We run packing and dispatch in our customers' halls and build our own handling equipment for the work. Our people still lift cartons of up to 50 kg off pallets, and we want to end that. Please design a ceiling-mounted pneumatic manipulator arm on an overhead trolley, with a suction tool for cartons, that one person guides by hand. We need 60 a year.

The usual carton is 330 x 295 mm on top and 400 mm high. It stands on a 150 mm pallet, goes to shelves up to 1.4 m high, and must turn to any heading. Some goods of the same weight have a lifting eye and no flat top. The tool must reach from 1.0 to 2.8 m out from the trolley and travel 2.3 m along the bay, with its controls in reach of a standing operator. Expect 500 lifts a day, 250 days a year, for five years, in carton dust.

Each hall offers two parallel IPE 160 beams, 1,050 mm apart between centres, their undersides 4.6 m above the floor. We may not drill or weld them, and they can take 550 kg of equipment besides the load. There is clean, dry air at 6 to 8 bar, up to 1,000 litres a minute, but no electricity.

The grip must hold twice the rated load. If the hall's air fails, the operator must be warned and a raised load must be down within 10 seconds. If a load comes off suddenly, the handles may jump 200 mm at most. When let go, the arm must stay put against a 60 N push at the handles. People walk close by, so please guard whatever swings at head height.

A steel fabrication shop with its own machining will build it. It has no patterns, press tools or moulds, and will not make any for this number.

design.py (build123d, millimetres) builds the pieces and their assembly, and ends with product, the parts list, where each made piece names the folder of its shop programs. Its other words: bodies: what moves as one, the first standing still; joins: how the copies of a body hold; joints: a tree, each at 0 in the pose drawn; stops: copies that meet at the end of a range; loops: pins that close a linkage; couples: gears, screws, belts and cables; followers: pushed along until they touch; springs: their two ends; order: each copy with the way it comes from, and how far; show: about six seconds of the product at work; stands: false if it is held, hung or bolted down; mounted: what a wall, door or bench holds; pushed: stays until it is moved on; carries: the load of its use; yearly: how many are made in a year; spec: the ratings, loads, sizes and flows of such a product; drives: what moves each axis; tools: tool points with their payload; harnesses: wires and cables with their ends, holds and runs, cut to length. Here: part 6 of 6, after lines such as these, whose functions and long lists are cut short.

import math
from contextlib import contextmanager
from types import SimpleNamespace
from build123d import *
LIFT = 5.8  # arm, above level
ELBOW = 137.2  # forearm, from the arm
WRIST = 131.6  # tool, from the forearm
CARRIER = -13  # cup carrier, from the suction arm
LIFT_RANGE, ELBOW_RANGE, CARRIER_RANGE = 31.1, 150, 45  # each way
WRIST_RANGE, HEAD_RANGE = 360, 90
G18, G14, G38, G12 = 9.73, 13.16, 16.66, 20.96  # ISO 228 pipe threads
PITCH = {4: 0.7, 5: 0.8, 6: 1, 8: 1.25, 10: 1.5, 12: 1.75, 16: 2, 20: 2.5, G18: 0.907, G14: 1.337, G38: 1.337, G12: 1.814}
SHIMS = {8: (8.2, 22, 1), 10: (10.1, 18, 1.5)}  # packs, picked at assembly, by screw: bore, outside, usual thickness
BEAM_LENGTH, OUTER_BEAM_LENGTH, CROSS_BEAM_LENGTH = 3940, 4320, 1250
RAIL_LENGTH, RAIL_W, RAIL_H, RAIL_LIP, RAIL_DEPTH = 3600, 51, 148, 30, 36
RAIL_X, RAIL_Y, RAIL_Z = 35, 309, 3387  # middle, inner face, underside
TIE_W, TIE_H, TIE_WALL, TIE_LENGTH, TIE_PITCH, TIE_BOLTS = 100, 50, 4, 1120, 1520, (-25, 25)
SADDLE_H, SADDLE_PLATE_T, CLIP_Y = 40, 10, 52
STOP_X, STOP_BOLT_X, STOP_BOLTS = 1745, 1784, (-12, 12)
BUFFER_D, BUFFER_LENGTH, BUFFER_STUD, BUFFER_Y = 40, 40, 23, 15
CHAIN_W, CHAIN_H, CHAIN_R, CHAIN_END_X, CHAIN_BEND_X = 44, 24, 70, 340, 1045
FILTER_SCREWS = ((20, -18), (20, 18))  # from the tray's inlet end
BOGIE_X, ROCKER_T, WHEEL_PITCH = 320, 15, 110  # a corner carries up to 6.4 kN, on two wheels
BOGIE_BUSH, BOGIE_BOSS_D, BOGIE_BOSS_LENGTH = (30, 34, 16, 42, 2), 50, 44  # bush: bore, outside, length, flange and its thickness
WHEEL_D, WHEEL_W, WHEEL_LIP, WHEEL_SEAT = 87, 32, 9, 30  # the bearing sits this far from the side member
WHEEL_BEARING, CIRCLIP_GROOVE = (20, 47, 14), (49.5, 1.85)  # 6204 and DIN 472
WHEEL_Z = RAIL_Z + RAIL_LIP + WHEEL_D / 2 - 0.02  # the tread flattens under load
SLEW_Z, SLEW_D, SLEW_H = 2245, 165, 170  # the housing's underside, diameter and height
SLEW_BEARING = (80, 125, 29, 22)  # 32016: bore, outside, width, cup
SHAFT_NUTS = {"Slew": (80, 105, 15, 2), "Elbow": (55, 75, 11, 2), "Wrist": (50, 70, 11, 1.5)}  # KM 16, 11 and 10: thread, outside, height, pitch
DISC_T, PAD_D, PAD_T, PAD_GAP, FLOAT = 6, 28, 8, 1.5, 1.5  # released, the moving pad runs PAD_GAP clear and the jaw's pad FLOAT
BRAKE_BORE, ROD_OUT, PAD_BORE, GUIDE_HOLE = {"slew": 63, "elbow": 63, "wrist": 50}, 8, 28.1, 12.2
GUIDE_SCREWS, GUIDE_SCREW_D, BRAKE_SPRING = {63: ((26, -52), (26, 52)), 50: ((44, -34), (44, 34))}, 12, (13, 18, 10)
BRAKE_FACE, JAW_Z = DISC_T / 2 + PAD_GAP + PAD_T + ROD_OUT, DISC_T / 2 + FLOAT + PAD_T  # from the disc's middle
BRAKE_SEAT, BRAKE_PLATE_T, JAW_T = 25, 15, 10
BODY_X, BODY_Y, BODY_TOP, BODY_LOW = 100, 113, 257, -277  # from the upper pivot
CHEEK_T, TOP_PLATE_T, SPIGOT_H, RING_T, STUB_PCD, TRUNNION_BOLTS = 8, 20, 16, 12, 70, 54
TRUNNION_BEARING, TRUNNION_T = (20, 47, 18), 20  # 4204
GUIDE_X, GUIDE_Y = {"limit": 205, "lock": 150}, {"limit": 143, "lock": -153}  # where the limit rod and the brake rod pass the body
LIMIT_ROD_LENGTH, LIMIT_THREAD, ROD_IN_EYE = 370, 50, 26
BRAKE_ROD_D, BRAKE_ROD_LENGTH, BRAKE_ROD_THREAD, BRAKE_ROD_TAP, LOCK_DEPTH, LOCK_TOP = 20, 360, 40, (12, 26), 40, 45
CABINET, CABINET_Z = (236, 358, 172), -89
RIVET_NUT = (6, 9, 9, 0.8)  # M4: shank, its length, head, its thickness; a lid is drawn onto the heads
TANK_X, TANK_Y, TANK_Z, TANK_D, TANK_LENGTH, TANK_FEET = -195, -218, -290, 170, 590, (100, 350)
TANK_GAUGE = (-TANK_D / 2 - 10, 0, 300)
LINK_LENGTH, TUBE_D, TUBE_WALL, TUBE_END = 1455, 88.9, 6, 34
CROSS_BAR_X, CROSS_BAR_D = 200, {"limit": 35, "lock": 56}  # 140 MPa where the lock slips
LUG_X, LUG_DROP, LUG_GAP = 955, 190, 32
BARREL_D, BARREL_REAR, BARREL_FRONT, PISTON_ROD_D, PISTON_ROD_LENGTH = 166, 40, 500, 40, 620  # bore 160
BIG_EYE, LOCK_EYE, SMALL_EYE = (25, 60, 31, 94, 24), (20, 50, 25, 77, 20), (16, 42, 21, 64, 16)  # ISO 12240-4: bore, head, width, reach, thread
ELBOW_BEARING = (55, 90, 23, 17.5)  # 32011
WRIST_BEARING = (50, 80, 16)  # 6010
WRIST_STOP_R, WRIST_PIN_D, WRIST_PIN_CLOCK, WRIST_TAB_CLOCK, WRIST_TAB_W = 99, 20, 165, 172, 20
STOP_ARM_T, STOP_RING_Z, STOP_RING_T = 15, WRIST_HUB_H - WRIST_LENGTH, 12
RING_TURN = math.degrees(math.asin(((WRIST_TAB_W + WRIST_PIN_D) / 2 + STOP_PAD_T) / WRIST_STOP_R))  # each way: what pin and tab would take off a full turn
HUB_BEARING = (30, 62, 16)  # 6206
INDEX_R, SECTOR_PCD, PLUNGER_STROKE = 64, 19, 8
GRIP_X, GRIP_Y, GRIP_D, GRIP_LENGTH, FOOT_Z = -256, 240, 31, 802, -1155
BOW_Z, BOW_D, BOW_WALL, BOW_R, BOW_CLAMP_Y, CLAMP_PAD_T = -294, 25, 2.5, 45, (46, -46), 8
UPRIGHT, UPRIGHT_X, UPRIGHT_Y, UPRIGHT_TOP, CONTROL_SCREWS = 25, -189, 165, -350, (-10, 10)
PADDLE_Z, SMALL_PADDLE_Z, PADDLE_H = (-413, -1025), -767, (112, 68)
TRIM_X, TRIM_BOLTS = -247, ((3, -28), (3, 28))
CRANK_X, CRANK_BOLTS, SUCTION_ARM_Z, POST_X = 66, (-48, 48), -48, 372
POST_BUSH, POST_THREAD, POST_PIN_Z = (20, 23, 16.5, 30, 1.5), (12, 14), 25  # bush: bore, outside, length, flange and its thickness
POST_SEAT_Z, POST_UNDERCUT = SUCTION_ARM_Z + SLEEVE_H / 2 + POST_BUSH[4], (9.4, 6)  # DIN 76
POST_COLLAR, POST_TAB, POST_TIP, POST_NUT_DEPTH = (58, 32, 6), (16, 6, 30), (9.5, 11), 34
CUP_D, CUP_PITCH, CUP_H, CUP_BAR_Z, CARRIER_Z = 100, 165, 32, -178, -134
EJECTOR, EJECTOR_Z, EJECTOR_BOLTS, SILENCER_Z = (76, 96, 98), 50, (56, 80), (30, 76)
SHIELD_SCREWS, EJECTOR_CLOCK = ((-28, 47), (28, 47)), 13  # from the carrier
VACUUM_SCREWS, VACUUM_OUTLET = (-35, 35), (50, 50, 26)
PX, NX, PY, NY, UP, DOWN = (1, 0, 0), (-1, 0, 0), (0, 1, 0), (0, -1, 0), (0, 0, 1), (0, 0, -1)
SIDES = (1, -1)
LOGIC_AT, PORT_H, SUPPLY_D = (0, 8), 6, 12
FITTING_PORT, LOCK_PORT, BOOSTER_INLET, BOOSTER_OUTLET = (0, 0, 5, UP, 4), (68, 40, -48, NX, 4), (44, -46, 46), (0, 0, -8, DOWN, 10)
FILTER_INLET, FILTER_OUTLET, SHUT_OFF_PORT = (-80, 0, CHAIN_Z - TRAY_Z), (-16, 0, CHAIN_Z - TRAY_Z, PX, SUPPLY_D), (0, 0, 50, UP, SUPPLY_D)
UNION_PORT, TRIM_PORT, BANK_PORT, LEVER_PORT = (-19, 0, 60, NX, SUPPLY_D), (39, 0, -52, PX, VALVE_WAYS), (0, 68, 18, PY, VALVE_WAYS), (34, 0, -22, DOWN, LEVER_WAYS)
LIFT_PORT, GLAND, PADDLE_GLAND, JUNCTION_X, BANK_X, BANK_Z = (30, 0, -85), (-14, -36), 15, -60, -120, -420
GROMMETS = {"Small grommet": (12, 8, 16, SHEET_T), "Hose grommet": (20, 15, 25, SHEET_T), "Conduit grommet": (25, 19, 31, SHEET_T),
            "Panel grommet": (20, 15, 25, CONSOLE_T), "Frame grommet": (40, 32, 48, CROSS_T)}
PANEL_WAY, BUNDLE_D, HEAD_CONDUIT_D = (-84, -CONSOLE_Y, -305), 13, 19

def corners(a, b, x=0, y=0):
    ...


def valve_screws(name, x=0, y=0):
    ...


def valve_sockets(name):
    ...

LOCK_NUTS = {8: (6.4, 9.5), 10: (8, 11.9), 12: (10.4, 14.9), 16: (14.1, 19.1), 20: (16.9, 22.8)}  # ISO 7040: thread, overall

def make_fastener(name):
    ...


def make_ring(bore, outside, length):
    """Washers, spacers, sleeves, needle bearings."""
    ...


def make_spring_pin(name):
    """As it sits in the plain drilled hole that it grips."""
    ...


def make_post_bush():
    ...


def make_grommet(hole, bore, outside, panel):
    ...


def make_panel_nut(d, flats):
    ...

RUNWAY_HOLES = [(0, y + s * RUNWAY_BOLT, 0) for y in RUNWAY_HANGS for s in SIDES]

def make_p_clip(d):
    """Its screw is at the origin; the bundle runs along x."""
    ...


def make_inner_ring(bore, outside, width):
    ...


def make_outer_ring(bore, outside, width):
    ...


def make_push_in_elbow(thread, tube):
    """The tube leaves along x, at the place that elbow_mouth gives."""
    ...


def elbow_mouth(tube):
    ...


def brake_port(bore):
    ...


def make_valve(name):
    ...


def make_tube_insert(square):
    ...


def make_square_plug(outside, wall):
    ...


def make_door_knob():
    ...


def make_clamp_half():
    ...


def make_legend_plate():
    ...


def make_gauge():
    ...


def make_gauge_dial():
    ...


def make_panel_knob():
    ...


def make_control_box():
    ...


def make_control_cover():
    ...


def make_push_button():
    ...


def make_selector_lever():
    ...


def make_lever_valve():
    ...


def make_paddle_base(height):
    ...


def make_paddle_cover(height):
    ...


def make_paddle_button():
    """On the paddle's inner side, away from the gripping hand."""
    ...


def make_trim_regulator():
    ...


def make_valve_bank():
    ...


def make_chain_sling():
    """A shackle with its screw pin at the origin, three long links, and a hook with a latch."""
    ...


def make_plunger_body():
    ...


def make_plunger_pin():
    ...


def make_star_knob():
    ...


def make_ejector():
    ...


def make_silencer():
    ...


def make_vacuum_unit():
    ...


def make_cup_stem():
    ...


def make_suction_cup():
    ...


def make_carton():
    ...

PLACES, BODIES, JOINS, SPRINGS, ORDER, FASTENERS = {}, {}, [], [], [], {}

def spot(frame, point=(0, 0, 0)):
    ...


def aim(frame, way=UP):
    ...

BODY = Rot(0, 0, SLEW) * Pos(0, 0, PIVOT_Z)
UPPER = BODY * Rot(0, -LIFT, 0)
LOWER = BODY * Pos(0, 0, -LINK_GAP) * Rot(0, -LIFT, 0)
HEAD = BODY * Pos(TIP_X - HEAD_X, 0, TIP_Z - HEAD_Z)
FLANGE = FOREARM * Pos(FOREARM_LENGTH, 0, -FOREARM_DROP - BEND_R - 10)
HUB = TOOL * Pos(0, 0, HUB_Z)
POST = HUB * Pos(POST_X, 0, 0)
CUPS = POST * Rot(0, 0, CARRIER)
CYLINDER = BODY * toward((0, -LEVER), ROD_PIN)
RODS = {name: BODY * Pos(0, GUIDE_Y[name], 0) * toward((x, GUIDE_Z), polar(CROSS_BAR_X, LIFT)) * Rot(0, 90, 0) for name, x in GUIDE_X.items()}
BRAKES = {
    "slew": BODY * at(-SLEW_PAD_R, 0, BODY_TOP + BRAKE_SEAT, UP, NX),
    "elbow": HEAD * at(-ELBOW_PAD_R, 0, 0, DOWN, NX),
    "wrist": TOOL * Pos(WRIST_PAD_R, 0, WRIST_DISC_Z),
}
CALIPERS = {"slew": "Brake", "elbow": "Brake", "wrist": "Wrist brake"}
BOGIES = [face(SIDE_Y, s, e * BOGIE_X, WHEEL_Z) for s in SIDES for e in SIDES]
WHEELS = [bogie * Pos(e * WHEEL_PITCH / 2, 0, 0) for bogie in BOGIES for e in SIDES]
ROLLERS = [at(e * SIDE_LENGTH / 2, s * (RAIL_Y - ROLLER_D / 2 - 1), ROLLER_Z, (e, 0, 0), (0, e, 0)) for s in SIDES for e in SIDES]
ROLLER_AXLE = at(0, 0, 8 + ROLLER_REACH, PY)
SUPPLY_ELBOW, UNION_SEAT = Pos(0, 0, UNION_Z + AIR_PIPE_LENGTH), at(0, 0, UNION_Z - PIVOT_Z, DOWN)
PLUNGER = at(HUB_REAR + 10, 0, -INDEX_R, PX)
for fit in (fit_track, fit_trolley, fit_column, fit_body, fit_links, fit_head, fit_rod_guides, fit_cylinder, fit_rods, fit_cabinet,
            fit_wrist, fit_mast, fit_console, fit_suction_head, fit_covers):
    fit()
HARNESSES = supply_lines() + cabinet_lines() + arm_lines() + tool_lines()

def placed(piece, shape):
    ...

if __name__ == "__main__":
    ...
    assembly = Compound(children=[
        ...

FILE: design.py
        *placed("Chain sling", make_chain_sling()),  # Chain sling
        *placed("Logic block", make_valve("Logic block")),  # Logic block
        *placed("Set-down valve", make_valve("Set-down valve")),  # Set-down valve
        *placed("Square plug", make_square_plug(UPRIGHT, 2)),  # Square plug
        *placed("Square insert", make_tube_insert(True)),  # Square insert
        *placed("Handle sleeve", make_ring(BOW_D - 1, GRIP_D, GRIP_LENGTH)),  # Handle sleeve
        *placed("Round insert", make_tube_insert(False)),  # Round insert
        *placed("Clamp half", make_clamp_half()),  # Clamp half
        *placed("Trim regulator", make_trim_regulator()),  # Trim regulator
        *placed("Gauge", make_gauge()),  # Gauge
        *placed("Gauge dial", make_gauge_dial()),  # Gauge dial
        *placed("Gauge nut", make_panel_nut(G18, 14)),  # Gauge nut
        *placed("Vacuum gauge", make_gauge()),  # Vacuum gauge
        *placed("Vacuum gauge dial", make_gauge_dial()),  # Vacuum gauge dial
        *placed("Panel knob", make_panel_knob()),  # Panel knob
        *placed("Knob nut", make_panel_nut(22, 26)),  # Knob nut
        *placed("Legend plate", make_legend_plate()),  # Legend plate
        *placed("Valve bank", make_valve_bank()),  # Valve bank
        *placed("Console clip", make_p_clip(HEAD_CONDUIT_D)),  # Console clip
        *placed("Panel grommet", make_grommet(*GROMMETS["Panel grommet"])),  # Panel grommet
        *placed("Control box", make_control_box()),  # Control box
        *placed("Control cover", make_control_cover()),  # Control cover
        *placed("Push button", make_push_button()),  # Push button
        *placed("Selector lever", make_selector_lever()),  # Selector lever
        *placed("Lever valve", make_lever_valve()),  # Lever valve
        *placed("Paddle base", make_paddle_base(PADDLE_H[0])),  # Paddle base
        *placed("Paddle cover", make_paddle_cover(PADDLE_H[0])),  # Paddle cover
        *placed("Paddle button", make_paddle_button()),  # Paddle button
        *placed("Small paddle base", make_paddle_base(PADDLE_H[1])),  # Small paddle base
        *placed("Small paddle cover", make_paddle_cover(PADDLE_H[1])),  # Small paddle cover
        *placed("Plunger body", make_plunger_body()),  # Plunger body
        *placed("Plunger pin", make_plunger_pin()),  # Plunger pin
        *placed("6206 outer ring", make_outer_ring(*HUB_BEARING)),  # 6206 outer ring
        *placed("6206 inner ring", make_inner_ring(*HUB_BEARING)),  # 6206 inner ring
        *placed("Shim ring", make_ring(30.1, 40, 2)),  # Shim ring
        *placed("Cup stem", make_cup_stem()),  # Cup stem
        *placed("Suction cup", make_suction_cup()),  # Suction cup
        *placed("Cup elbow", make_push_in_elbow(G14, 6)),  # Cup elbow
        *placed("Carrier plug", make_square_plug(40, 3)),  # Carrier plug
        *placed("Vacuum unit", make_vacuum_unit()),  # Vacuum unit
        *placed("Silencer", make_silencer()),  # Silencer
        *placed("Star knob", make_star_knob()),  # Star knob
        *placed("Post bush", make_post_bush()),  # Post bush
        *placed("Post pin", make_spring_pin("Post pin")),  # Post pin
        *placed("Arm shim pack", make_ring(*SHIMS[8])),  # Arm shim pack
        *placed("Ejector spacer", make_ring(6.4, 12, 8)),  # Ejector spacer
        *placed("Ejector", make_ejector()),  # Ejector
        *placed("Door knob", make_door_knob()),  # Door knob
        *placed("Carton", make_carton()),  # Carton
        *placed("Hex bolt M10x20", make_fastener("ISO4017 M10x20")),  # Hex bolt M10x20
        *placed("Threaded rod M16x150", make_fastener("ROD M16x150")),  # Threaded rod M16x150
        *placed("Lock nut M16", make_fastener("ISO7040 M16")),  # Lock nut M16
        *placed("Thin nut M16", make_fastener("ISO4035 M16")),  # Thin nut M16
        *placed("Nut M16", make_fastener("ISO4032 M16")),  # Nut M16
        *placed("Hex bolt M10x70", make_fastener("ISO4017 M10x70")),  # Hex bolt M10x70
        *placed("Washer M10", make_fastener("ISO7089 M10")),  # Washer M10
        *placed("Cap screw M8x14", make_fastener("ISO4762 M8x14")),  # Cap screw M8x14
        *placed("Button screw M6x16", make_fastener("ISO7380 M6x16")),  # Button screw M6x16
        *placed("Lock nut M6", make_fastener("ISO10511 M6")),  # Lock nut M6
        *placed("Button screw M5x10", make_fastener("ISO7380 M5x10")),  # Button screw M5x10
        *placed("Hex bolt M12x130", make_fastener("ISO4017 M12x130")),  # Hex bolt M12x130
        *placed("Lock nut M12", make_fastener("ISO7040 M12")),  # Lock nut M12
        *placed("Button screw M8x16", make_fastener("ISO7380 M8x16")),  # Button screw M8x16
        *placed("Washer M20", make_fastener("ISO7089 M20")),  # Washer M20
        *placed("Lock nut M20", make_fastener("ISO7040 M20")),  # Lock nut M20
        *placed("Cap screw M6x10", make_fastener("ISO4762 M6x10")),  # Cap screw M6x10
        *placed("Hex bolt M10x16", make_fastener("ISO4017 M10x16")),  # Hex bolt M10x16
        *placed("Hex bolt M12x30", make_fastener("ISO4017 M12x30")),  # Hex bolt M12x30
        *placed("Cap screw M6x16", make_fastener("ISO4762 M6x16")),  # Cap screw M6x16
        *placed("Hex bolt M10x65", make_fastener("ISO4017 M10x65")),  # Hex bolt M10x65
        *placed("Lock nut M10", make_fastener("ISO7040 M10")),  # Lock nut M10
        *placed("Cap screw M5x12", make_fastener("ISO4762 M5x12")),  # Cap screw M5x12
        *placed("Cap screw M8x35", make_fastener("ISO4762 M8x35")),  # Cap screw M8x35
        *placed("Lock nut M8", make_fastener("ISO7040 M8")),  # Lock nut M8
        *placed("Cap screw M5x16", make_fastener("ISO4762 M5x16")),  # Cap screw M5x16
        *placed("Hex bolt M16x60", make_fastener("ISO4017 M16x60")),  # Hex bolt M16x60
        *placed("Hex bolt M16x65", make_fastener("ISO4017 M16x65")),  # Hex bolt M16x65
        *placed("Cap screw M8x16", make_fastener("ISO4762 M8x16")),  # Cap screw M8x16
        *placed("Cap screw M6x30", make_fastener("ISO4762 M6x30")),  # Cap screw M6x30
        *placed("Button screw M8x20", make_fastener("ISO7380 M8x20")),  # Button screw M8x20
        *placed("Cap screw M12x35", make_fastener("ISO4762 M12x35")),  # Cap screw M12x35
        *placed("Threaded rod M6x40", make_fastener("ROD M6x40")),  # Threaded rod M6x40
        *placed("Nut M6", make_fastener("ISO4032 M6")),  # Nut M6
        *placed("Cap screw M6x65", make_fastener("ISO4762 M6x65")),  # Cap screw M6x65
        *placed("Cap screw M10x40", make_fastener("ISO4762 M10x40")),  # Cap screw M10x40
        *placed("Cap screw M10x16", make_fastener("ISO4762 M10x16")),  # Cap screw M10x16
        *placed("Cap screw M4x8", make_fastener("ISO4762 M4x8")),  # Cap screw M4x8
        *placed("Cap screw M8x25", make_fastener("ISO4762 M8x25")),  # Cap screw M8x25
        *placed("Cap screw M5x35", make_fastener("ISO4762 M5x35")),  # Cap screw M5x35
        *placed("Threaded rod M10x45", make_fastener("ROD M10x45")),  # Threaded rod M10x45
        *placed("Cap screw M10x20", make_fastener("ISO4762 M10x20")),  # Cap screw M10x20
        *placed("Button screw M6x10", make_fastener("ISO7380 M6x10")),  # Button screw M6x10
        *placed("Cap screw M16x40", make_fastener("ISO4762 M16x40")),  # Cap screw M16x40
        *placed("Cap screw M20x50", make_fastener("ISO4762 M20x50")),  # Cap screw M20x50
        *placed("Thin nut M20", make_fastener("ISO4035 M20")),  # Thin nut M20
        *placed("Cap screw M8x12", make_fastener("ISO4762 M8x12")),  # Cap screw M8x12
        *placed("Cap screw M5x8", make_fastener("ISO4762 M5x8")),  # Cap screw M5x8
        *placed("Threaded rod M8x35", make_fastener("ROD M8x35")),  # Threaded rod M8x35
        *placed("Cap screw M8x20", make_fastener("ISO4762 M8x20")),  # Cap screw M8x20
        *placed("Washer M8", make_fastener("ISO7089 M8")),  # Washer M8
        *placed("Hex bolt M8x16", make_fastener("ISO4017 M8x16")),  # Hex bolt M8x16
        *placed("Cap screw M6x60", make_fastener("ISO4762 M6x60")),  # Cap screw M6x60
        *placed("Button screw M5x12", make_fastener("ISO7380 M5x12")),  # Button screw M5x12
        *placed("Lock nut M5", make_fastener("ISO10511 M5")),  # Lock nut M5
        *placed("Cap screw M6x75", make_fastener("ISO4762 M6x75")),  # Cap screw M6x75
        *placed("Hex bolt M8x30", make_fastener("ISO4017 M8x30")),  # Hex bolt M8x30
        *placed("Cap screw M6x50", make_fastener("ISO4762 M6x50")),  # Cap screw M6x50
        *placed("Hex bolt M8x20", make_fastener("ISO4017 M8x20")),  # Hex bolt M8x20
        *placed("Cap screw M4x12", make_fastener("ISO4762 M4x12")),  # Cap screw M4x12
        *placed("Lock nut M4", make_fastener("ISO10511 M4")),  # Lock nut M4
        *placed("Dowel 8x20", make_fastener("ISO2338 8x20")),  # Dowel 8x20
        *placed("Dowel 6x16", make_fastener("ISO2338 6x16")),  # Dowel 6x16
        *placed("Set screw M8x25", make_fastener("ISO4026 M8x25")),  # Set screw M8x25
        *placed("Thin nut M8", make_fastener("ISO4035 M8")),  # Thin nut M8
        *placed("Cap screw M6x25", make_fastener("ISO4762 M6x25")),  # Cap screw M6x25
        *placed("Button screw M6x12", make_fastener("ISO7380 M6x12")),  # Button screw M6x12
        *placed("Button screw M4x6", make_fastener("ISO7380 M4x6")),  # Button screw M4x6
        *placed("Cap screw M8x60", make_fastener("ISO4762 M8x60")),  # Cap screw M8x60
        *placed("Button screw M4x12", make_fastener("ISO7380 M4x12")),  # Button screw M4x12
        *placed("Button screw M5x8", make_fastener("ISO7380 M5x8")),  # Button screw M5x8
    ])


# ---------------------------------------------------------------- the product

WHITE, ORANGE, YELLOW, ZINC, DARK = "#f1eff0 paint", "#f4480f paint", "#f0d020 paint", "zinc steel", "#333336 paint"
S235, S355, DC01 = "mild steel S235", "structural steel S355", "steel DC01"
MADE = {
    ("aluminium 6063-T6", "aluminium"): ["Rail"],
    (S235, ZINC): ["Cross tie", "Hanger saddle", "End stop", "Tray bracket", "Tray gusset", "Chain tray", "Tow arm", "Tow stay", "Tow foot", "Tow knuckle", "Tow plate",
                   "Collar half", "Collar lug", "Collar post", "Striker pin", "Limit block", "Pin washer", "Brake spacer", "Post nut", "Ejector plate",
                   "Air pipe", "Pipe flange", "Stop washer", "Clamp pad"],
    (S355, ZINC): ["Saddle plate", "Side member", "Cross member", "Roller plate", "Bogie rocker", "Bogie stud", "Bogie boss", "Wheel axle", "Slew disc", "Elbow disc",
                   "Wrist disc", "Brake plate", "Wrist brake plate", "Brake jaw", "Brake fork", "Elbow stop pin", "Wrist stop ring", "Wrist stop arm", "Wrist stop pin",
                   "Head post", "Carrier beam", "Cup slider", "Slider boss", "Cup bar", "Frame cleat", "Brake anchor", "Stirrup strap", "Stirrup bar", "Limit rod",
                   "Post collar"],
    (S355, YELLOW): ["Adapter plate"],
    (S355, ORANGE): ["Column tube", "Column top flange", "Column low flange"],
    (S355, WHITE): ["Slew housing", "Body top", "Pivot ring", "Stub plate", "Rod guide", "Trunnion block", "Arm tube", "Arm cap", "Root boss", "Tip boss",
                    "Cross bar", "Cylinder lug", "Root ear", "Ear boss", "Tip ear", "Head cheek", "Head base", "Head deck", "Elbow housing", "Forearm flange",
                    "Stop plate", "Forearm tube", "Tool flange", "Wrist housing", "Mast socket", "Mast platform", "Mast neck", "Mast cap", "Mast tube",
                    "Tapped boss", "Mast gusset", "Mast shelf", "Head hub", "Plunger lug", "Left upright", "Right upright", "Handle tie", "Head shaft",
                    "Crank bar", "Arm cheek", "Suction arm", "Post sleeve", "Console", "Console side", "Console back", "Console base",
                    "Body cheek", "Cheek tie", "Chain lug", "Crank root", "Crank slant", "Crank run", "Lock fork", "Lock rib", "Stop block", "Post tab"],
    (S355, "blackened steel"): ["Wrist spacer", "Hub spacer"],
    (S235, WHITE): ["Striker bracket", "Link channel", "Mast clamp", "Box bracket", "Box strap",
                    "Handle bow", "Handle foot", "Crank handle", "Guard bracket"],
    (DC01, WHITE): ["Cabinet", "Cabinet door", "Door eye", "Valve box", "Valve box lid", "Guard half", "Guard top"],
    (DC01, DARK): ["Cover band", "Cover side"],
    ("alloy steel 42CrMo4", "blackened steel"): ["Slew spindle", "Elbow spindle"],
    ("case-hardening steel 16MnCr5", "blackened steel"): ["Stub pin"],
    ("alloy steel 42CrMo4", ZINC): ["Wrist shaft"],
    ("hardened shaft steel", "ground steel"): ["Root pin", "Upper tip pin", "Lower tip pin", "Rod pin", "Brake rod"],
    ("stainless steel 304", "stainless steel"): ["Chain strap", "Handle pad", "Strap handle", "Index sector", "Head shield"],
    ("acetal (POM)", "white plastic"): ["Wheel", "Pipe bush"],
    ("foam", "#f0d020 plastic"): ["Forearm pad", "Bend pad", "Outer root pad", "Inner root pad", "Outer slant pad", "Inner slant pad", "Outer run pad", "Inner run pad"],
    ("rubber NBR", "#7a2a30 plastic"): ["Wrist cushion"],
    ("rubber NBR", "#c9c9cc plastic"): ["Stop pad"],
}


def thread(male, d, start, way, length, pitch=None):
    return {"male": male, "d": d, "pitch": pitch or PITCH[d], "from": list(start), "to": list(Vector(start) + Vector(way) * length)}


def tapped(d, depth, way, points=((0, 0, 0),), pitch=None):
    return [thread(False, d, p, way, depth, pitch) for p in points]


def stud(d, length, way=DOWN, pitch=None, start=(0, 0, 0)):
    return [thread(True, d, start, way, length, pitch)]


def bought(name, material, finish, grams=None, threads=None, **more):
    return {"bought": name, "material": material, "finish": finish, **({"grams": grams} if grams else {}), **({"threads": threads} if threads else {}), **more}


def valve(name, what, grams):
    return bought(what, "aluminium", "aluminium", grams, tapped(5, 10, UP, [(*p, 0) for p in valve_screws(name)]) + tapped(G38, 12, DOWN, valve_sockets(name)))


def brake_force(bore, bar):
    """Less the return spring's 80 N."""
    return round(math.pi * bore**2 / 40 * bar - 80, -1)


def brake_cylinder(kind, bore, grams):
    what = f"compact air cylinder {bore} x 5, single-acting with return spring, {brake_force(bore, 6):.0f} N at 6 bar"
    return {f"{kind} cylinder": bought(what, "aluminium", "#55565a paint", grams, tapped(G18, 8, NX, [brake_port(bore)])),
            f"{kind} piston": bought(what, "stainless steel", "stainless steel", 80, tapped(10, 16, DOWN, [(0, 0, ROD_OUT)]))}


def fastener(standard):
    kind, size = standard.split()
    if kind == "ISO7040":
        d = int(size[1:])
        return bought(f"hex lock nut ISO 7040 {size}, class 8", STEEL, ZINC, None, tapped(d, LOCK_NUTS[d][1], UP))
    return {"bought": standard, "finish": STEEL if kind == "ISO2338" else ZINC}


STEEL, RACE, BLACK, GREY = "steel", "bearing steel 100Cr6", "black plastic", "#c9c9cc plastic"
LIFT_CYLINDER = "low-friction single-acting air cylinder 160 x 250 with trunnions and end cushions, 12060 N at 6 bar"
UNION, CASTOR = "rotary union G3/8 with torque tab, one passage, 10 bar", "fixed castor 80 x 28, polyurethane"
STATION, PADDLE, SMALL_PADDLE = "control station 68 x 68 with 3/2 air valve", "presence paddle with a side button and two 3/2 air valves", "short paddle with 3/2 air valve"
CUP, GAUGE = "vacuum suction cup 100 mm, flat, nitrile, G1/4 male, 265 N", "back-entry pressure gauge 40, G1/8"
INDEX, VACUUM_GAUGE = "index plunger M16 x 1.5, pin 8, with spring", "back-entry pressure gauge 40 for vacuum, G1/8"
ENERGY_CHAIN, TANK_DIAL = "energy chain 44 x 24, radius 70, with end brackets", "back-entry pressure gauge 40 for an air receiver, G1/8"
BOUGHT = {
    "Hall beam": bought(f"IPE 160 beam of the hall, {BEAM_LENGTH} long", STEEL, "#ddd8d6 paint"),
    "Outer hall beam": bought(f"IPE 160 beam of the hall, {OUTER_BEAM_LENGTH} long", STEEL, "#d6cec6 paint"),
    "Hall cross beam": bought(f"IPE 160 beam of the hall, {CROSS_BEAM_LENGTH} long", STEEL, "#ddd8d6 paint"),
    "Hall runway": bought("light crane runway of the hall, 78 x 130", "aluminium", "aluminium", None, tapped(10, 12, DOWN, RUNWAY_HOLES)),
    "Beam clamp": bought("girder clamp M10", STEEL, ZINC, None, tapped(10, 16, UP, [(0, CLIP_Y, 4)])),
    "Tie sleeve": bought("spacer sleeve 10.5 x 18 x 42", STEEL, ZINC),
    "Hanger sleeve": bought("spacer sleeve 17 x 28 x 42", STEEL, ZINC),
    "Frame sleeve": bought("spacer sleeve 13 x 25 x 84", STEEL, ZINC),
    "Tie nut": bought("slot nut 24 x 12 x 80, two M10", STEEL, ZINC, None, tapped(10, 12, UP, [(x, 0, 0) for x in TIE_BOLTS])),
    "Side nut": bought("slot nut 16 x 6 x 24, M8", STEEL, ZINC, None, tapped(8, 6, UP)),
    "Buffer": bought("rubber buffer 40 x 40 on a steel stud M8", "rubber", "black rubber", 80, stud(8, BUFFER_STUD)),
    "Energy chain": bought(ENERGY_CHAIN, "PA6", BLACK, 650),
    "Chain end": bought(ENERGY_CHAIN, "PA6", BLACK, 30, tapped(5, 14, UP, [(-15, s * 15, -CHAIN_H / 2) for s in SIDES])),
    "Moving chain end": bought(ENERGY_CHAIN, "PA6", BLACK, 45, tapped(5, 14, UP, [(-15, s * 15, -CHAIN_H / 2) for s in SIDES])),
    "Conduit clip": bought("twin conduit clip, 16 mm", "PA6", BLACK),
    "Tube clip": bought("P-clip, 13 mm", "PA6", BLACK),
    "Console clip": bought("P-clip, 19 mm", "PA6", BLACK),
    "Roller fork": bought(CASTOR, STEEL, ZINC, 230),
    "Guide roller": bought(CASTOR, "PA6", "#7d2420 plastic", 170),
    "Large washer": bought("large washer ISO 7093 M8, 8.4 x 24 x 2", STEEL, ZINC),
    "Tube plug": bought("ribbed plug for 16 x 2 tube", "LDPE", BLACK),
    "Square plug": bought("ribbed plug for square tube 25 x 2", "LDPE", BLACK),
    "Carrier plug": bought("ribbed plug for square tube 40 x 3", "LDPE", GREY),
    "Door knob": bought("pull knob 25, M5 female", "aluminium", "aluminium", None, tapped(5, 10, UP)),
    "Bore circlip": bought("bore circlip DIN 472 47 x 1.75, groove 49.5 x 1.85", "spring steel", "blackened steel", 6.5, flexible=True),
    **{name: bought(f"rubber grommet for a {hole} mm hole, {hole} x {bore}, {panel} mm panel", "rubber", "black rubber", flexible=True)
       for name, (hole, bore, _, panel) in GROMMETS.items()},
    "6204 outer ring": {"bought": "BEARING 6204", "finish": "blackened steel"},
    "6204 inner ring": {"bought": "BEARING 6204"},
    **{f"{n} {part} ring": bought(f"ball bearing {n}-2RS C3, {a} x {b} x {c}", RACE, finish, grams * share)
       for n, (a, b, c), grams in ((4204, TRUNNION_BEARING, 140), (6010, WRIST_BEARING, 260), (6206, HUB_BEARING, 200))
       for part, share, finish in (("outer", 0.6, "blackened steel"), ("inner", 0.4, "ground steel"))},
    **{f"{name} bearing {part}": bought(f"taper roller bearing {n}, {a} x {b} x {c}", RACE, "ground steel", grams * share)
       for name, n, (a, b, c, _), grams in (("Slew", 32016, SLEW_BEARING, 1280), ("Elbow", 32011, ELBOW_BEARING, 560)) for part, share in (("cup", 0.3), ("cone", 0.7))},
    **{f"{name} nut": bought(f"KM shaft lock nut M{d} x {pitch}, self-locking", STEEL, "blackened steel", None, tapped(d, h, UP, pitch=pitch))
       for name, (d, _, h, pitch) in SHAFT_NUTS.items()},
    "Slew seal": bought("rotary shaft seal 100 x 125 x 12, type A, nbr", "rubber NBR", "black rubber", 70),
    "Elbow seal": bought("rotary shaft seal 70 x 90 x 10, type A, nbr", "rubber NBR", "black rubber", 35),
    "Elbow shield": bought("Nilos ring 32011 XAV", STEEL, ZINC),
    "Grease nipple": bought("cone-head lubricating nipple, M6 x 1", STEEL, ZINC, 3.1, stud(6, 5.5)),
    "Bogie bush": bought("PTFE-lined steel collar bush, bore 30, outside 34, 16 long", STEEL, "bronze"),
    "Rivet nut": bought("flat-head blind rivet nut M4, for a 6 mm hole", STEEL, ZINC, None, tapped(4, RIVET_NUT[1], DOWN)),
    "Post bush": bought("flanged plain bush 20 x 23 x 16.5, flange 30, plastic", "filled pa6 with solid lubricant", "#55565a plastic", 3.06),
    "Disc pin": bought("slotted spring pin ISO 8752 4 x 16, heavy duty, 11.24 kN", "spring steel", "blackened steel"),
    "Post pin": bought("slotted spring pin ISO 8752 4 x 30, heavy duty, 11.24 kN", "spring steel", "blackened steel"),
    "Shim pack": bought("shim washers 10 x 18, in steps of 0.25, up to 3 thick", "stainless steel", "stainless steel"),
    "Arm shim pack": bought("shim washers 8 x 22, in steps of 0.1, up to 1.5 thick", "stainless steel", "stainless steel"),
    "Union rotor": bought(UNION, STEEL, "nickel", 110, stud(G38, 10)),
    "Union body": bought(UNION, "aluminium", "aluminium", 160),
    "Supply elbow": bought("push-in elbow G3/8, 12 mm tube, 10 bar", "brass", "nickel", 45, stud(G38, 7)),
    "Cup elbow": bought("push-in elbow G1/4, 6 mm tube, 10 bar", "brass", "nickel", 20, stud(G14, 7)),
    **brake_cylinder("Brake", 63, 620),
    **brake_cylinder("Wrist brake", 50, 420),
    "Brake fitting": bought("push-in stud G1/8 for 4 mm tube, 10 bar", "brass", "nickel", 12, stud(G18, 6)),
    "Guide screw": bought("socket shoulder screw M10 with a ground shoulder 12 x 25", STEEL, "blackened steel", None, stud(10, 16, start=(0, 0, -BRAKE_SPRING[2] - BRAKE_PLATE_T))),
    "Brake pad": bought("brake pad 28 mm, friction lining on a steel stud M10", STEEL, "#4a3f38 paint", 34, stud(10, 9)),
    "Brake spring": bought("crest-to-crest wave spring 13 x 18, 18 long free, 30 N at 10, solid at 4", "spring steel", "stainless steel", 4),
    "Needle bearing": bought("needle bearing RNA 6904 UU, 25 x 37 x 30", RACE, "ground steel", 95),
    "Thrust washer": bought("thrust washer 26 x 44 x 1.5, PTFE-faced bronze", "phosphor bronze", "bronze"),
    "Cylinder barrel": bought(LIFT_CYLINDER, "aluminium", "aluminium", 11500, tapped(G38, 12, UP, [LIFT_PORT]) +
                              [t for s in SIDES for t in tapped(8, 17, (0, -s, 0), [(0, s * (BODY_Y - CHEEK_T), 0)])]),
    "Piston rod": bought(LIFT_CYLINDER, STEEL, "chrome", 7000, stud(BIG_EYE[4], 36, UP, 2)),
    "Rod eye": bought("piston rod eye, bore 25, M24 x 2, 68 kN", STEEL, ZINC, 520, tapped(BIG_EYE[4], 42, UP, [(0, 0, -BIG_EYE[3])], 2)),
    "Rod eye ball": bought("piston rod eye, bore 25, M24 x 2, 68 kN", RACE, "chrome", 170),
    "Small eye": bought("spherical rod eye SI 16, M16, 28 kN", STEEL, ZINC, 157, tapped(16, 28, UP, [(0, 0, -SMALL_EYE[3])])),
    "Small eye ball": bought("spherical rod eye SI 16, M16, 28 kN", RACE, "chrome", 53),
    "Pivot screw": bought("hex-head dog-point screw DIN 561 M12 x 16", STEEL, ZINC, None, stud(12, 10)),
    "Lock screw": bought("hex-head dog-point screw DIN 561 M16 x 25", STEEL, ZINC, None, stud(16, 17)),
    "Lock eye": bought("spherical rod eye SI 20, M20, 45 kN", STEEL, ZINC, 290, tapped(20, 35, UP, [(0, 0, -LOCK_EYE[3])])),
    "Lock eye ball": bought("spherical rod eye SI 20, M20, 45 kN", RACE, "chrome", 95),
    "Rod lock": bought("spring-applied rod lock for a 20 mm rod, trunnion-mounted, with quick-exhaust valve, 22000 N both ways, released by 4 bar",
                       STEEL, "#77787a paint", 5000),
    "Lock buffer": bought("hollow polyurethane buffer 21 x 50 x 25, 90 Shore A", "rubber", "black rubber"),
    "Limit bush": bought("dry-running polymer collar bush, bore 16, outside 18, 17 long", "POM", "#55565a plastic"),
    "Stop nut": bought("flanged hex lock nut DIN 6926 M16, class 8", STEEL, ZINC, None, tapped(16, 20, UP)),
    "Lift buffer": bought("hollow polyurethane buffer 17 x 36 x 25, 90 Shore A", "rubber", "black rubber"),
    "Elbow buffer": bought("hollow polyurethane buffer 21.5 x 38 x 18, 90 Shore A", "rubber", "#c9c9cc plastic"),
    "Filter regulator": bought("filter-regulator G1/2 with gauge, bowl and automatic drain, 5 micron, 0.5 to 8 bar", "aluminium", "aluminium", 650,
                               tapped(5, 8, DOWN, [(*p, 0) for p in FILTER_SCREWS]) + tapped(G12, 14, PX, [FILTER_INLET])),
    "Shut-off valve": bought("lockable 3/2 shut-off and dump valve G1/2 with silencer, 10 bar", "aluminium", "aluminium", 280, stud(G12, 12)),
    "Feed tee": bought("push-in run tee G3/8, 12 mm tube with a 4 mm branch, 10 bar", "brass", "nickel", 55, stud(G38, 9)),
    "Booster": bought("air pressure booster 2:1, G3/8, regulated to 8 bar, 450 litres a minute", "aluminium", "#8b8884 paint", 1200,
                      tapped(5, 10, UP, [(0, s * 18, 0) for s in SIDES]) + tapped(G38, 12, NX, [BOOSTER_INLET])),
    "Reservoir": bought("air reservoir 12 litres, 11 bar, EN 286", STEEL, WHITE, 6000,
                        tapped(G14, 12, UP, [(0, 0, -8)]) + tapped(G14, 12, DOWN, [(0, 0, TANK_LENGTH + 8)]) + tapped(G18, 12, PX, [TANK_GAUGE]) +
                        tapped(8, 13, NY, [(0, -TANK_Y - CABINET[0] / 2, z) for z in TANK_FEET])),
    "Drain cock": bought("drain and dump cock G1/4", "brass", "nickel", 55, stud(G14, 9)),
    "Safety valve": bought("safety relief valve G1/4, ISO 4126, sealed at 9 bar, 2000 litres a minute", "brass", "brass", 45, stud(G14, 9)),
    "Tank gauge": bought(TANK_DIAL, STEEL, "black paint", 55, stud(G18, 12)),
    "Tank gauge dial": bought(TANK_DIAL, "aluminium", "#b9b6b2 paint", 5),
    "Priority valve": bought("screw-in pressure protection valve G3/8 without return flow, open above 6.5 bar", "brass", "nickel", 150, stud(G38, 9)),
    "Overspeed valve": bought("screw-in flow trip valve G3/8: over 700 litres a minute it vents its signal line, until that signal is taken off",
                              "brass", "nickel", 170, stud(G38, 9)),
    "Air manifold": valve("Air manifold", "air manifold with inlet check valve, 10 bar", 620),
    "Balance regulator": valve("Balance regulator", "precision air regulator G1/4, 0.1 to 8 bar", 300),
    "Load selector": valve("Load selector", "summing relay G1/8: adds the pilot to the no-load pressure, up to the full-load pressure", 140),
    "Relay valve": valve("Relay valve", "pilot-operated relay regulator G3/8, 1:1, exhaust throttled to 550 litres a minute", 650),
    "Blocking valve": bought("screw-in blocking valve G3/8 with hose-burst check and hand bleed: open only under pilot, shuts on an outflow over 800 litres a minute",
                             "brass", "nickel", 240, stud(G38, 9)),
    "Low-air valve": valve("Low-air valve", "pressure sequence valve G1/8 with whistle: sounds under 5 bar of supply, vents its outlets under 4.5 bar of reserve", 320),
    "Brake distributor": valve("Brake distributor", "distributor with quick-exhaust valves G1/8", 130),
    "Logic block": valve("Logic block", "pneumatic logic block: load memory for cups or hook, two-hand release at either of two heights, vacuum sensing, set-down input", 800),
    "Set-down valve": valve("Set-down valve", "3/2 pressure sequence valve G1/8: passes its signal under 6 bar of supply", 130),
    "Tube junction": bought("multiple push-in tube connector, four separate ways, the third with a tee", "aluminium", "aluminium", 260, tapped(5, 12, UP, [(0, s * 42, 0) for s in SIDES])),
    "Pipe bend": bought("welding elbow 90 degrees, 76.1 x 5, EN 10253", S235, WHITE),
    "Chain sling": bought("chain sling, 7 mm long links, with shackle and latched hook, 250 kg", STEEL, ZINC),
    "Hand grip": bought("hand grip 28 x 118 for 20 mm tube", "rubber", "black rubber"),
    "Handle sleeve": bought("foam handle sleeve 24 x 31", "foam", "black rubber", 60),
    "Round insert": bought("knurled threaded insert M8 for round tube 25 x 2.5", STEEL, ZINC, 20, tapped(8, 20, UP)),
    "Square insert": bought("ribbed threaded insert M8 for square tube 25 x 2", STEEL, ZINC, 25, tapped(8, 20, UP)),
    "Clamp half": bought("pipe clamp half DIN 3015-1, group 3, 25 mm", "aluminium", "aluminium"),
    "Gauge": bought(GAUGE, STEEL, "black paint", 55, stud(G18, 12)),
    "Gauge dial": bought(GAUGE, "aluminium", "#b9b6b2 paint", 5),
    "Vacuum gauge": bought(VACUUM_GAUGE, STEEL, "black paint", 55, stud(G18, 12)),
    "Vacuum gauge dial": bought(VACUUM_GAUGE, "aluminium", "#b9b6b2 paint", 5),
    "Gauge nut": bought("hex lock nut G1/8, 14 across flats, 3.5 high", "brass", "nickel", None, tapped(G18, 3.5, UP)),
    "Panel knob": bought("panel selector valve 3/2, 22 mm", "PA6", BLACK, 70, stud(22, 40, pitch=1)),
    "Knob nut": bought("hex lock nut M22x1, 26 across flats", "brass", "nickel", None, tapped(22, 3.5, UP, pitch=1)),
    "Legend plate": bought("self-adhesive legend plate 22 x 18", "PC", GREY),
    "Trim regulator": bought("load-setting precision regulator in its case, 0.1 to 8 bar", "aluminium", "aluminium", 750, tapped(8, 15, DOWN, [(*p, 0) for p in TRIM_BOLTS])),
    "Valve bank": bought("bank of five pneumatic logic elements", "PA6", "#23305e plastic", 260),
    "Control box": bought(STATION, "PC", BLACK, 150, tapped(5, 12, PX, [(-34, y, -10) for y in CONTROL_SCREWS])),
    "Control cover": bought(STATION, "PC", GREY, 30),
    "Push button": bought(STATION, "PC", "#e8a312 plastic", 5),
    "Selector lever": bought(STATION, "PC", BLACK, 10),
    "Lever valve": bought("5/3 lever valve G1/8, spring-centred, up and down", "aluminium", "aluminium", 190, tapped(5, 12, PX, [(-34, y, -10) for y in CONTROL_SCREWS])),
    "Paddle base": bought(PADDLE, "PA6", BLACK, 130, tapped(5, 12, PX, [(0, 0, z) for z in CONTROL_SCREWS])),
    "Paddle cover": bought(PADDLE, "PC", GREY, 40),
    "Paddle button": bought(PADDLE, "PC", "#e8a312 plastic", 5),
    "Small paddle base": bought(SMALL_PADDLE, "PA6", BLACK, 90, tapped(5, 12, PX, [(0, 0, z) for z in CONTROL_SCREWS])),
    "Small paddle cover": bought(SMALL_PADDLE, "PC", GREY, 25),
    "Plunger body": bought(INDEX, STEEL, ZINC, 40, stud(16, 10, pitch=1.5)),
    "Plunger pin": bought(INDEX, STEEL, BLACK, 30),
    "Shim ring": bought("supporting ring DIN 988, 30 x 40 x 2", STEEL, "blackened steel"),
    "Star knob": bought("star knob 34, M8 x 16", STEEL, BLACK, 25, stud(8, 16)),
    "Ejector": bought("multi-stage vacuum ejector with gauge, inlet regulator, check valve, sensing and blow-off ports, -0.9 bar from 3.5 bar, 110 litres a minute",
                      "aluminium", "aluminium", 1300, tapped(6, 12, UP, [(*p, 0) for p in corners(*EJECTOR_BOLTS)]) + tapped(6, 14, DOWN, [(s * 22, 0, EJECTOR[2]) for s in SIDES]) +
                      tapped(G38, 12, PY, [(-8, -EJECTOR[1] / 2, z) for z in SILENCER_Z]) + tapped(6, 12, NX, [(EJECTOR[0] / 2, *p) for p in SHIELD_SCREWS])),
    "Ejector spacer": bought("spacer sleeve 6.4 x 12 x 8", STEEL, ZINC),
    "Silencer": bought("exhaust silencer G3/8, 43 x 170", "PA6", BLACK, 90, stud(G38, 10)),
    "Vacuum unit": bought("vacuum filter with quick-release valve and four outlets", "aluminium", "aluminium", 480,
                          tapped(5, 12, PY, [(x, 20, 0) for x in VACUUM_SCREWS]) + tapped(G38, 12, NX, [VACUUM_OUTLET])),
    "Cup stem": bought(CUP, "brass", "nickel", 26, stud(G14, 9.5, UP)),
    "Suction cup": bought(CUP, "nitrile rubber", "#7d8286 plastic", 53),
    "Carton": bought("carton 330 x 295 x 398", "card", "#b07d58 paint", 600, prop=True),
}
PIECES = {name: {"folder": name.lower().replace(" ", "_"), "material": material, "finish": finish} for (material, finish), names in MADE.items() for name in names}
PIECES["Head post"]["threads"] = stud(*POST_THREAD, start=(0, 0, POST_UNDERCUT[1] + POST_THREAD[1]))
PIECES["Limit rod"]["threads"] = stud(16, LIMIT_THREAD, UP) + stud(16, LIMIT_THREAD, start=(0, 0, LIMIT_ROD_LENGTH))
PIECES["Brake rod"]["threads"] = stud(BRAKE_ROD_D, BRAKE_ROD_THREAD, start=(0, 0, BRAKE_ROD_LENGTH)) + tapped(*BRAKE_ROD_TAP, UP)
PIECES["Post nut"]["threads"] = tapped(POST_THREAD[0], POST_NUT_DEPTH, UP)


def joint(name, kind, parent, child, frame, way=UP, limits=None, **more):
    return {"name": name, "type": kind, "on": parent, "moves": child, "at": spot(frame), "axis": aim(frame, way), **({"range": [round(v, 2) for v in limits]} if limits else {}), **more}


def loop(first, second, frame):
    return {"between": [first, second], "at": spot(frame), "axis": aim(frame, PY)}


def stop(name, value, *pair):
    return {"joint": name, "at": round(value, 2), "between": list(pair)}

def of(body, piece):
    return next(name for name in BODIES[body] if name.rpartition("-")[0] == piece)


TRAVEL = [RAIL_X - s * (STOP_X - BUFFER_LENGTH - BOGIE_X - (WHEEL_PITCH + WHEEL_D) / 2) for s in SIDES]
ROCK = math.degrees((RAIL_H - 2 * RAIL_LIP - WHEEL_D) / WHEEL_PITCH)  # what the wheels' play between the lips leaves a bogie
LIFTS = [-LIFT - s * LIFT_RANGE for s in SIDES]
FOLDS = [-ELBOW - s * ELBOW_RANGE for s in SIDES]
SWIVELS = [-CARRIER - s * CARRIER_RANGE for s in SIDES]
TURNS = [WRIST_TAB_CLOCK - WRIST - WRIST_PIN_CLOCK + a for a in (0, WRIST_RANGE)]
BRAKED = {f"{name} {part}": way for name in BRAKES for part, way in (("caliper", -FLOAT), ("brake", PAD_GAP + FLOAT))}

product = {
    "name": "Overhead pneumatic manipulator, 50 kg",
    "yearly": 60,
    "pieces": {**PIECES, **BOUGHT, **{name: fastener(standard) for name, standard in FASTENERS.items()}},
    "bodies": BODIES,
    "joins": JOINS,  # welds are MAG, TIG on thin sheet and stainless; screws are 8.8 or better, with thread locker where there is no lock nut
    "joints": [
        joint("travel", "slide", "track", "trolley", Pos(0, 0, WHEEL_Z), PX, TRAVEL),
        *[joint(f"bogie {k + 1}", "hinge", "trolley", f"bogie {k + 1}", place * Pos(0, 0, -BOGIE_BOSS_LENGTH / 2), UP, (-ROCK, ROCK)) for k, place in enumerate(BOGIES)],
        *[joint(f"wheel {k + 1}", "hinge", f"bogie {k // 2 + 1}", f"wheel {k + 1}", place * Pos(0, 0, WHEEL_SEAT + WHEEL_BEARING[2] / 2)) for k, place in enumerate(WHEELS)],
        *[joint(f"roller {k + 1}", "hinge", "trolley", f"roller {k + 1}", place * ROLLER_AXLE) for k, place in enumerate(ROLLERS)],
        joint("slew", "hinge", "trolley", "body", Pos(0, 0, SLEW_Z)),
        joint("lift", "hinge", "body", "upper link", UPPER, NY, LIFTS),
        joint("lower pivot", "hinge", "body", "lower link", LOWER, NY),
        joint("head pivot", "hinge", "upper link", "head", UPPER * Pos(LINK_LENGTH, 0, 0), NY),
        joint("trunnion", "hinge", "body", "barrel", CYLINDER, NY),
        joint("piston", "slide", "barrel", "piston", CYLINDER * Pos(BARREL_FRONT, 0, 0), PX),
        *[j for name, frame in RODS.items() for j in (
            joint(f"{name} block", "hinge", "body", f"{name} block", frame, PY), joint(f"{name} rod", "slide", f"{name} block", f"{name} rod", frame))],
        joint("elbow", "hinge", "head", "forearm", HEAD, UP, FOLDS),
        joint("wrist", "hinge", "forearm", "tool", FLANGE, UP, TURNS),
        joint("stop ring", "hinge", "forearm", "stop ring", FLANGE * Pos(0, 0, STOP_RING_Z), UP, (-RING_TURN, RING_TURN)),
        joint("plunger", "slide", "tool", "plunger", HUB * PLUNGER, UP, (0, PLUNGER_STROKE), holds_by=["Plunger body-1", "Plunger pin-1"]),
        # The head is rolled aside by hand to clear the hook, with no load or a light one
        joint("head roll", "hinge", "tool", "suction head", HUB, PX, (-HEAD_RANGE, 0), after={"plunger": PLUNGER_STROKE}, holds_by=["Plunger pin-1", "Index sector-1"]),
        joint("carrier", "hinge", "suction head", "carrier", POST * Pos(0, 0, SUCTION_ARM_Z), UP, SWIVELS, holds_by=["Star knob-1", "Head post-1"]),
        *[j for name, body in (("slew", "body"), ("elbow", "head"), ("wrist", "tool")) for j in (
            joint(f"{name} caliper", "slide", body, f"{name} caliper", BRAKES[name] * Pos(*GUIDE_SCREWS[BRAKE_BORE[name]][0], BRAKE_PLATE_T / 2 - BRAKE_FACE), UP, (-FLOAT, 0)),
            joint(f"{name} brake", "slide", f"{name} caliper", f"{name} piston", BRAKES[name] * Pos(0, 0, -BRAKE_FACE), UP, (0, PAD_GAP + FLOAT),
                  after={f"{name} caliper": -FLOAT}))],
    ],
    # The guide rollers run 1 mm clear of the rails, and turn only when the trolley is pushed sideways
    "couples": [{"follows": f"wheel {k + 1}", "drive": "travel", "between": [f"Wheel-{k + 1}", f"Rail-{k // 4 + 1}"], "friction": True} for k in range(len(WHEELS))],
    "followers": [{"joint": "stop ring", "between": ["Stop pad-1", "Wrist stop pin-1"], "pushed": True},
                  *[{"joint": f"bogie {k + 1}", "between": [f"Wheel-{2 * k + 1}", f"Rail-{k // 2 + 1}"], "toward": 1 if k < 2 else -1} for k in range(len(BOGIES))]],
    "springs": SPRINGS,
    "loops": [
        loop("lower link", "head", LOWER * Pos(LINK_LENGTH, 0, 0)),
        loop("piston", "upper link", UPPER * Pos(LUG_X, 0, -LUG_DROP)),
        *[loop(f"{name} rod", "upper link", UPPER * Pos(CROSS_BAR_X, y, 0)) for name, y in GUIDE_Y.items()],
    ],
    "stops": [
        stop("travel", TRAVEL[0], "Wheel-4", "Buffer-2"), stop("travel", TRAVEL[1], "Wheel-1", "Buffer-1"),
        stop("lift", LIFTS[0], "Piston rod-1", "Cylinder barrel-1"), stop("lift", LIFTS[1], "Stop nut-1", "Lift buffer-1"),
        *[stop("elbow", a, "Stop plate-1", "Elbow buffer-1") for a in FOLDS],
        *[stop("wrist", a, "Wrist stop ring-1", "Stop block-1") for a in TURNS],  # the tool's pin pushes the ring against this block
        *[stop("stop ring", s * RING_TURN, "Wrist stop ring-1", "Stop block-1") for s in SIDES],
        *[stop("head roll", a, "Dowel 8x20-1", "Index sector-1") for a in (-HEAD_RANGE, 0)],
        *[stop("carrier", a, "Post collar-1", "Post tab-1") for a in SWIVELS],
        *[stop("plunger", a, "Plunger pin-1", "Plunger body-1") for a in (0, PLUNGER_STROKE)],
        *[s for k, (name, kind) in enumerate(CALIPERS.items()) for s in (
            stop(f"{name} caliper", 0, of(f"{name} caliper", f"{kind} plate"), f"Guide screw-{2 * k + 1}"),
            stop(f"{name} caliper", -FLOAT, of(f"{name} caliper", "Brake pad"), f"{name.title()} disc-1"),
            stop(f"{name} brake", 0, of(f"{name} piston", f"{kind} piston"), of(f"{name} caliper", f"{kind} cylinder")),
            stop(f"{name} brake", PAD_GAP + FLOAT, of(f"{name} piston", "Brake pad"), f"{name.title()} disc-1"))],
    ],
    "drives": [
        # 13070 N on a lever of 230 mm, at the 6.5 bar that booster and reservoir still give at the end of a whole lift at full speed; peak at 8 bar
        # The brake is the rod lock, on a lever of 165 to 200 mm: at every angle it holds 1.5 times the loaded arm or more, with no air in the cylinder
        {"joint": "lift", "by": ["Cylinder barrel-1", "Piston rod-1"], "rated": 3000, "peak": 3690, "speed": 18, "brake": True},
        *[{"joint": f"{name} brake", "by": [of(f"{name} caliper", f"{kind} cylinder"), of(f"{name} piston", f"{kind} piston")],
           "rated": brake_force(BRAKE_BORE[name], 6), "peak": brake_force(BRAKE_BORE[name], 8), "speed": 20} for name, kind in CALIPERS.items()],
    ],
    "tools": [{"on": "Carrier beam-1", "at": spot(CUPS, (0, 0, CUP_BAR_Z - CUP_H)), "payload_kg": 50}],
    "harnesses": HARNESSES,
    "order": ORDER,
    "show": [
        {"move": {"lift": 22, "carrier": 35}, "seconds": 1},
        {"move": {"travel": 450, "slew": 50, "elbow": -70, "wrist": 60, "plunger": PLUNGER_STROKE}, "seconds": 1.6},
        {"move": {"head roll": -HEAD_RANGE}, "seconds": 0.6},
        {"move": {"head roll": 0}, "seconds": 0.6},
        {"move": {"lift": 0, "plunger": 0, **BRAKED}, "seconds": 1},
        {"move": {"lift": 8, **dict.fromkeys(BRAKED, 0)}, "seconds": 0.4},
        {"move": {"lift": 0, "travel": 0, "slew": 0, "elbow": 0, "wrist": 0, "carrier": 0}, "seconds": 1.4},
    ],
    "carries": [{"on": ["Cup bar-1", "Cup bar-2"], "newtons": 490}, {"on": ["Chain lug-1"], "newtons": 490}],
    "stands": False,
    "mounted": ["Hall beam-1", "Outer hall beam-1", "Outer hall beam-2", "Hall cross beam-1"],
    "spec": {"grams": 657000, "flows": [{"of": "air", "bar": 8, "in": spot(SUPPLY_ELBOW * Pos(-3, 0, 0), elbow_mouth(SUPPLY_D)), "out": spot(BODY * UNION_SEAT, UNION_PORT[:3]), "bore": 7}]},
}
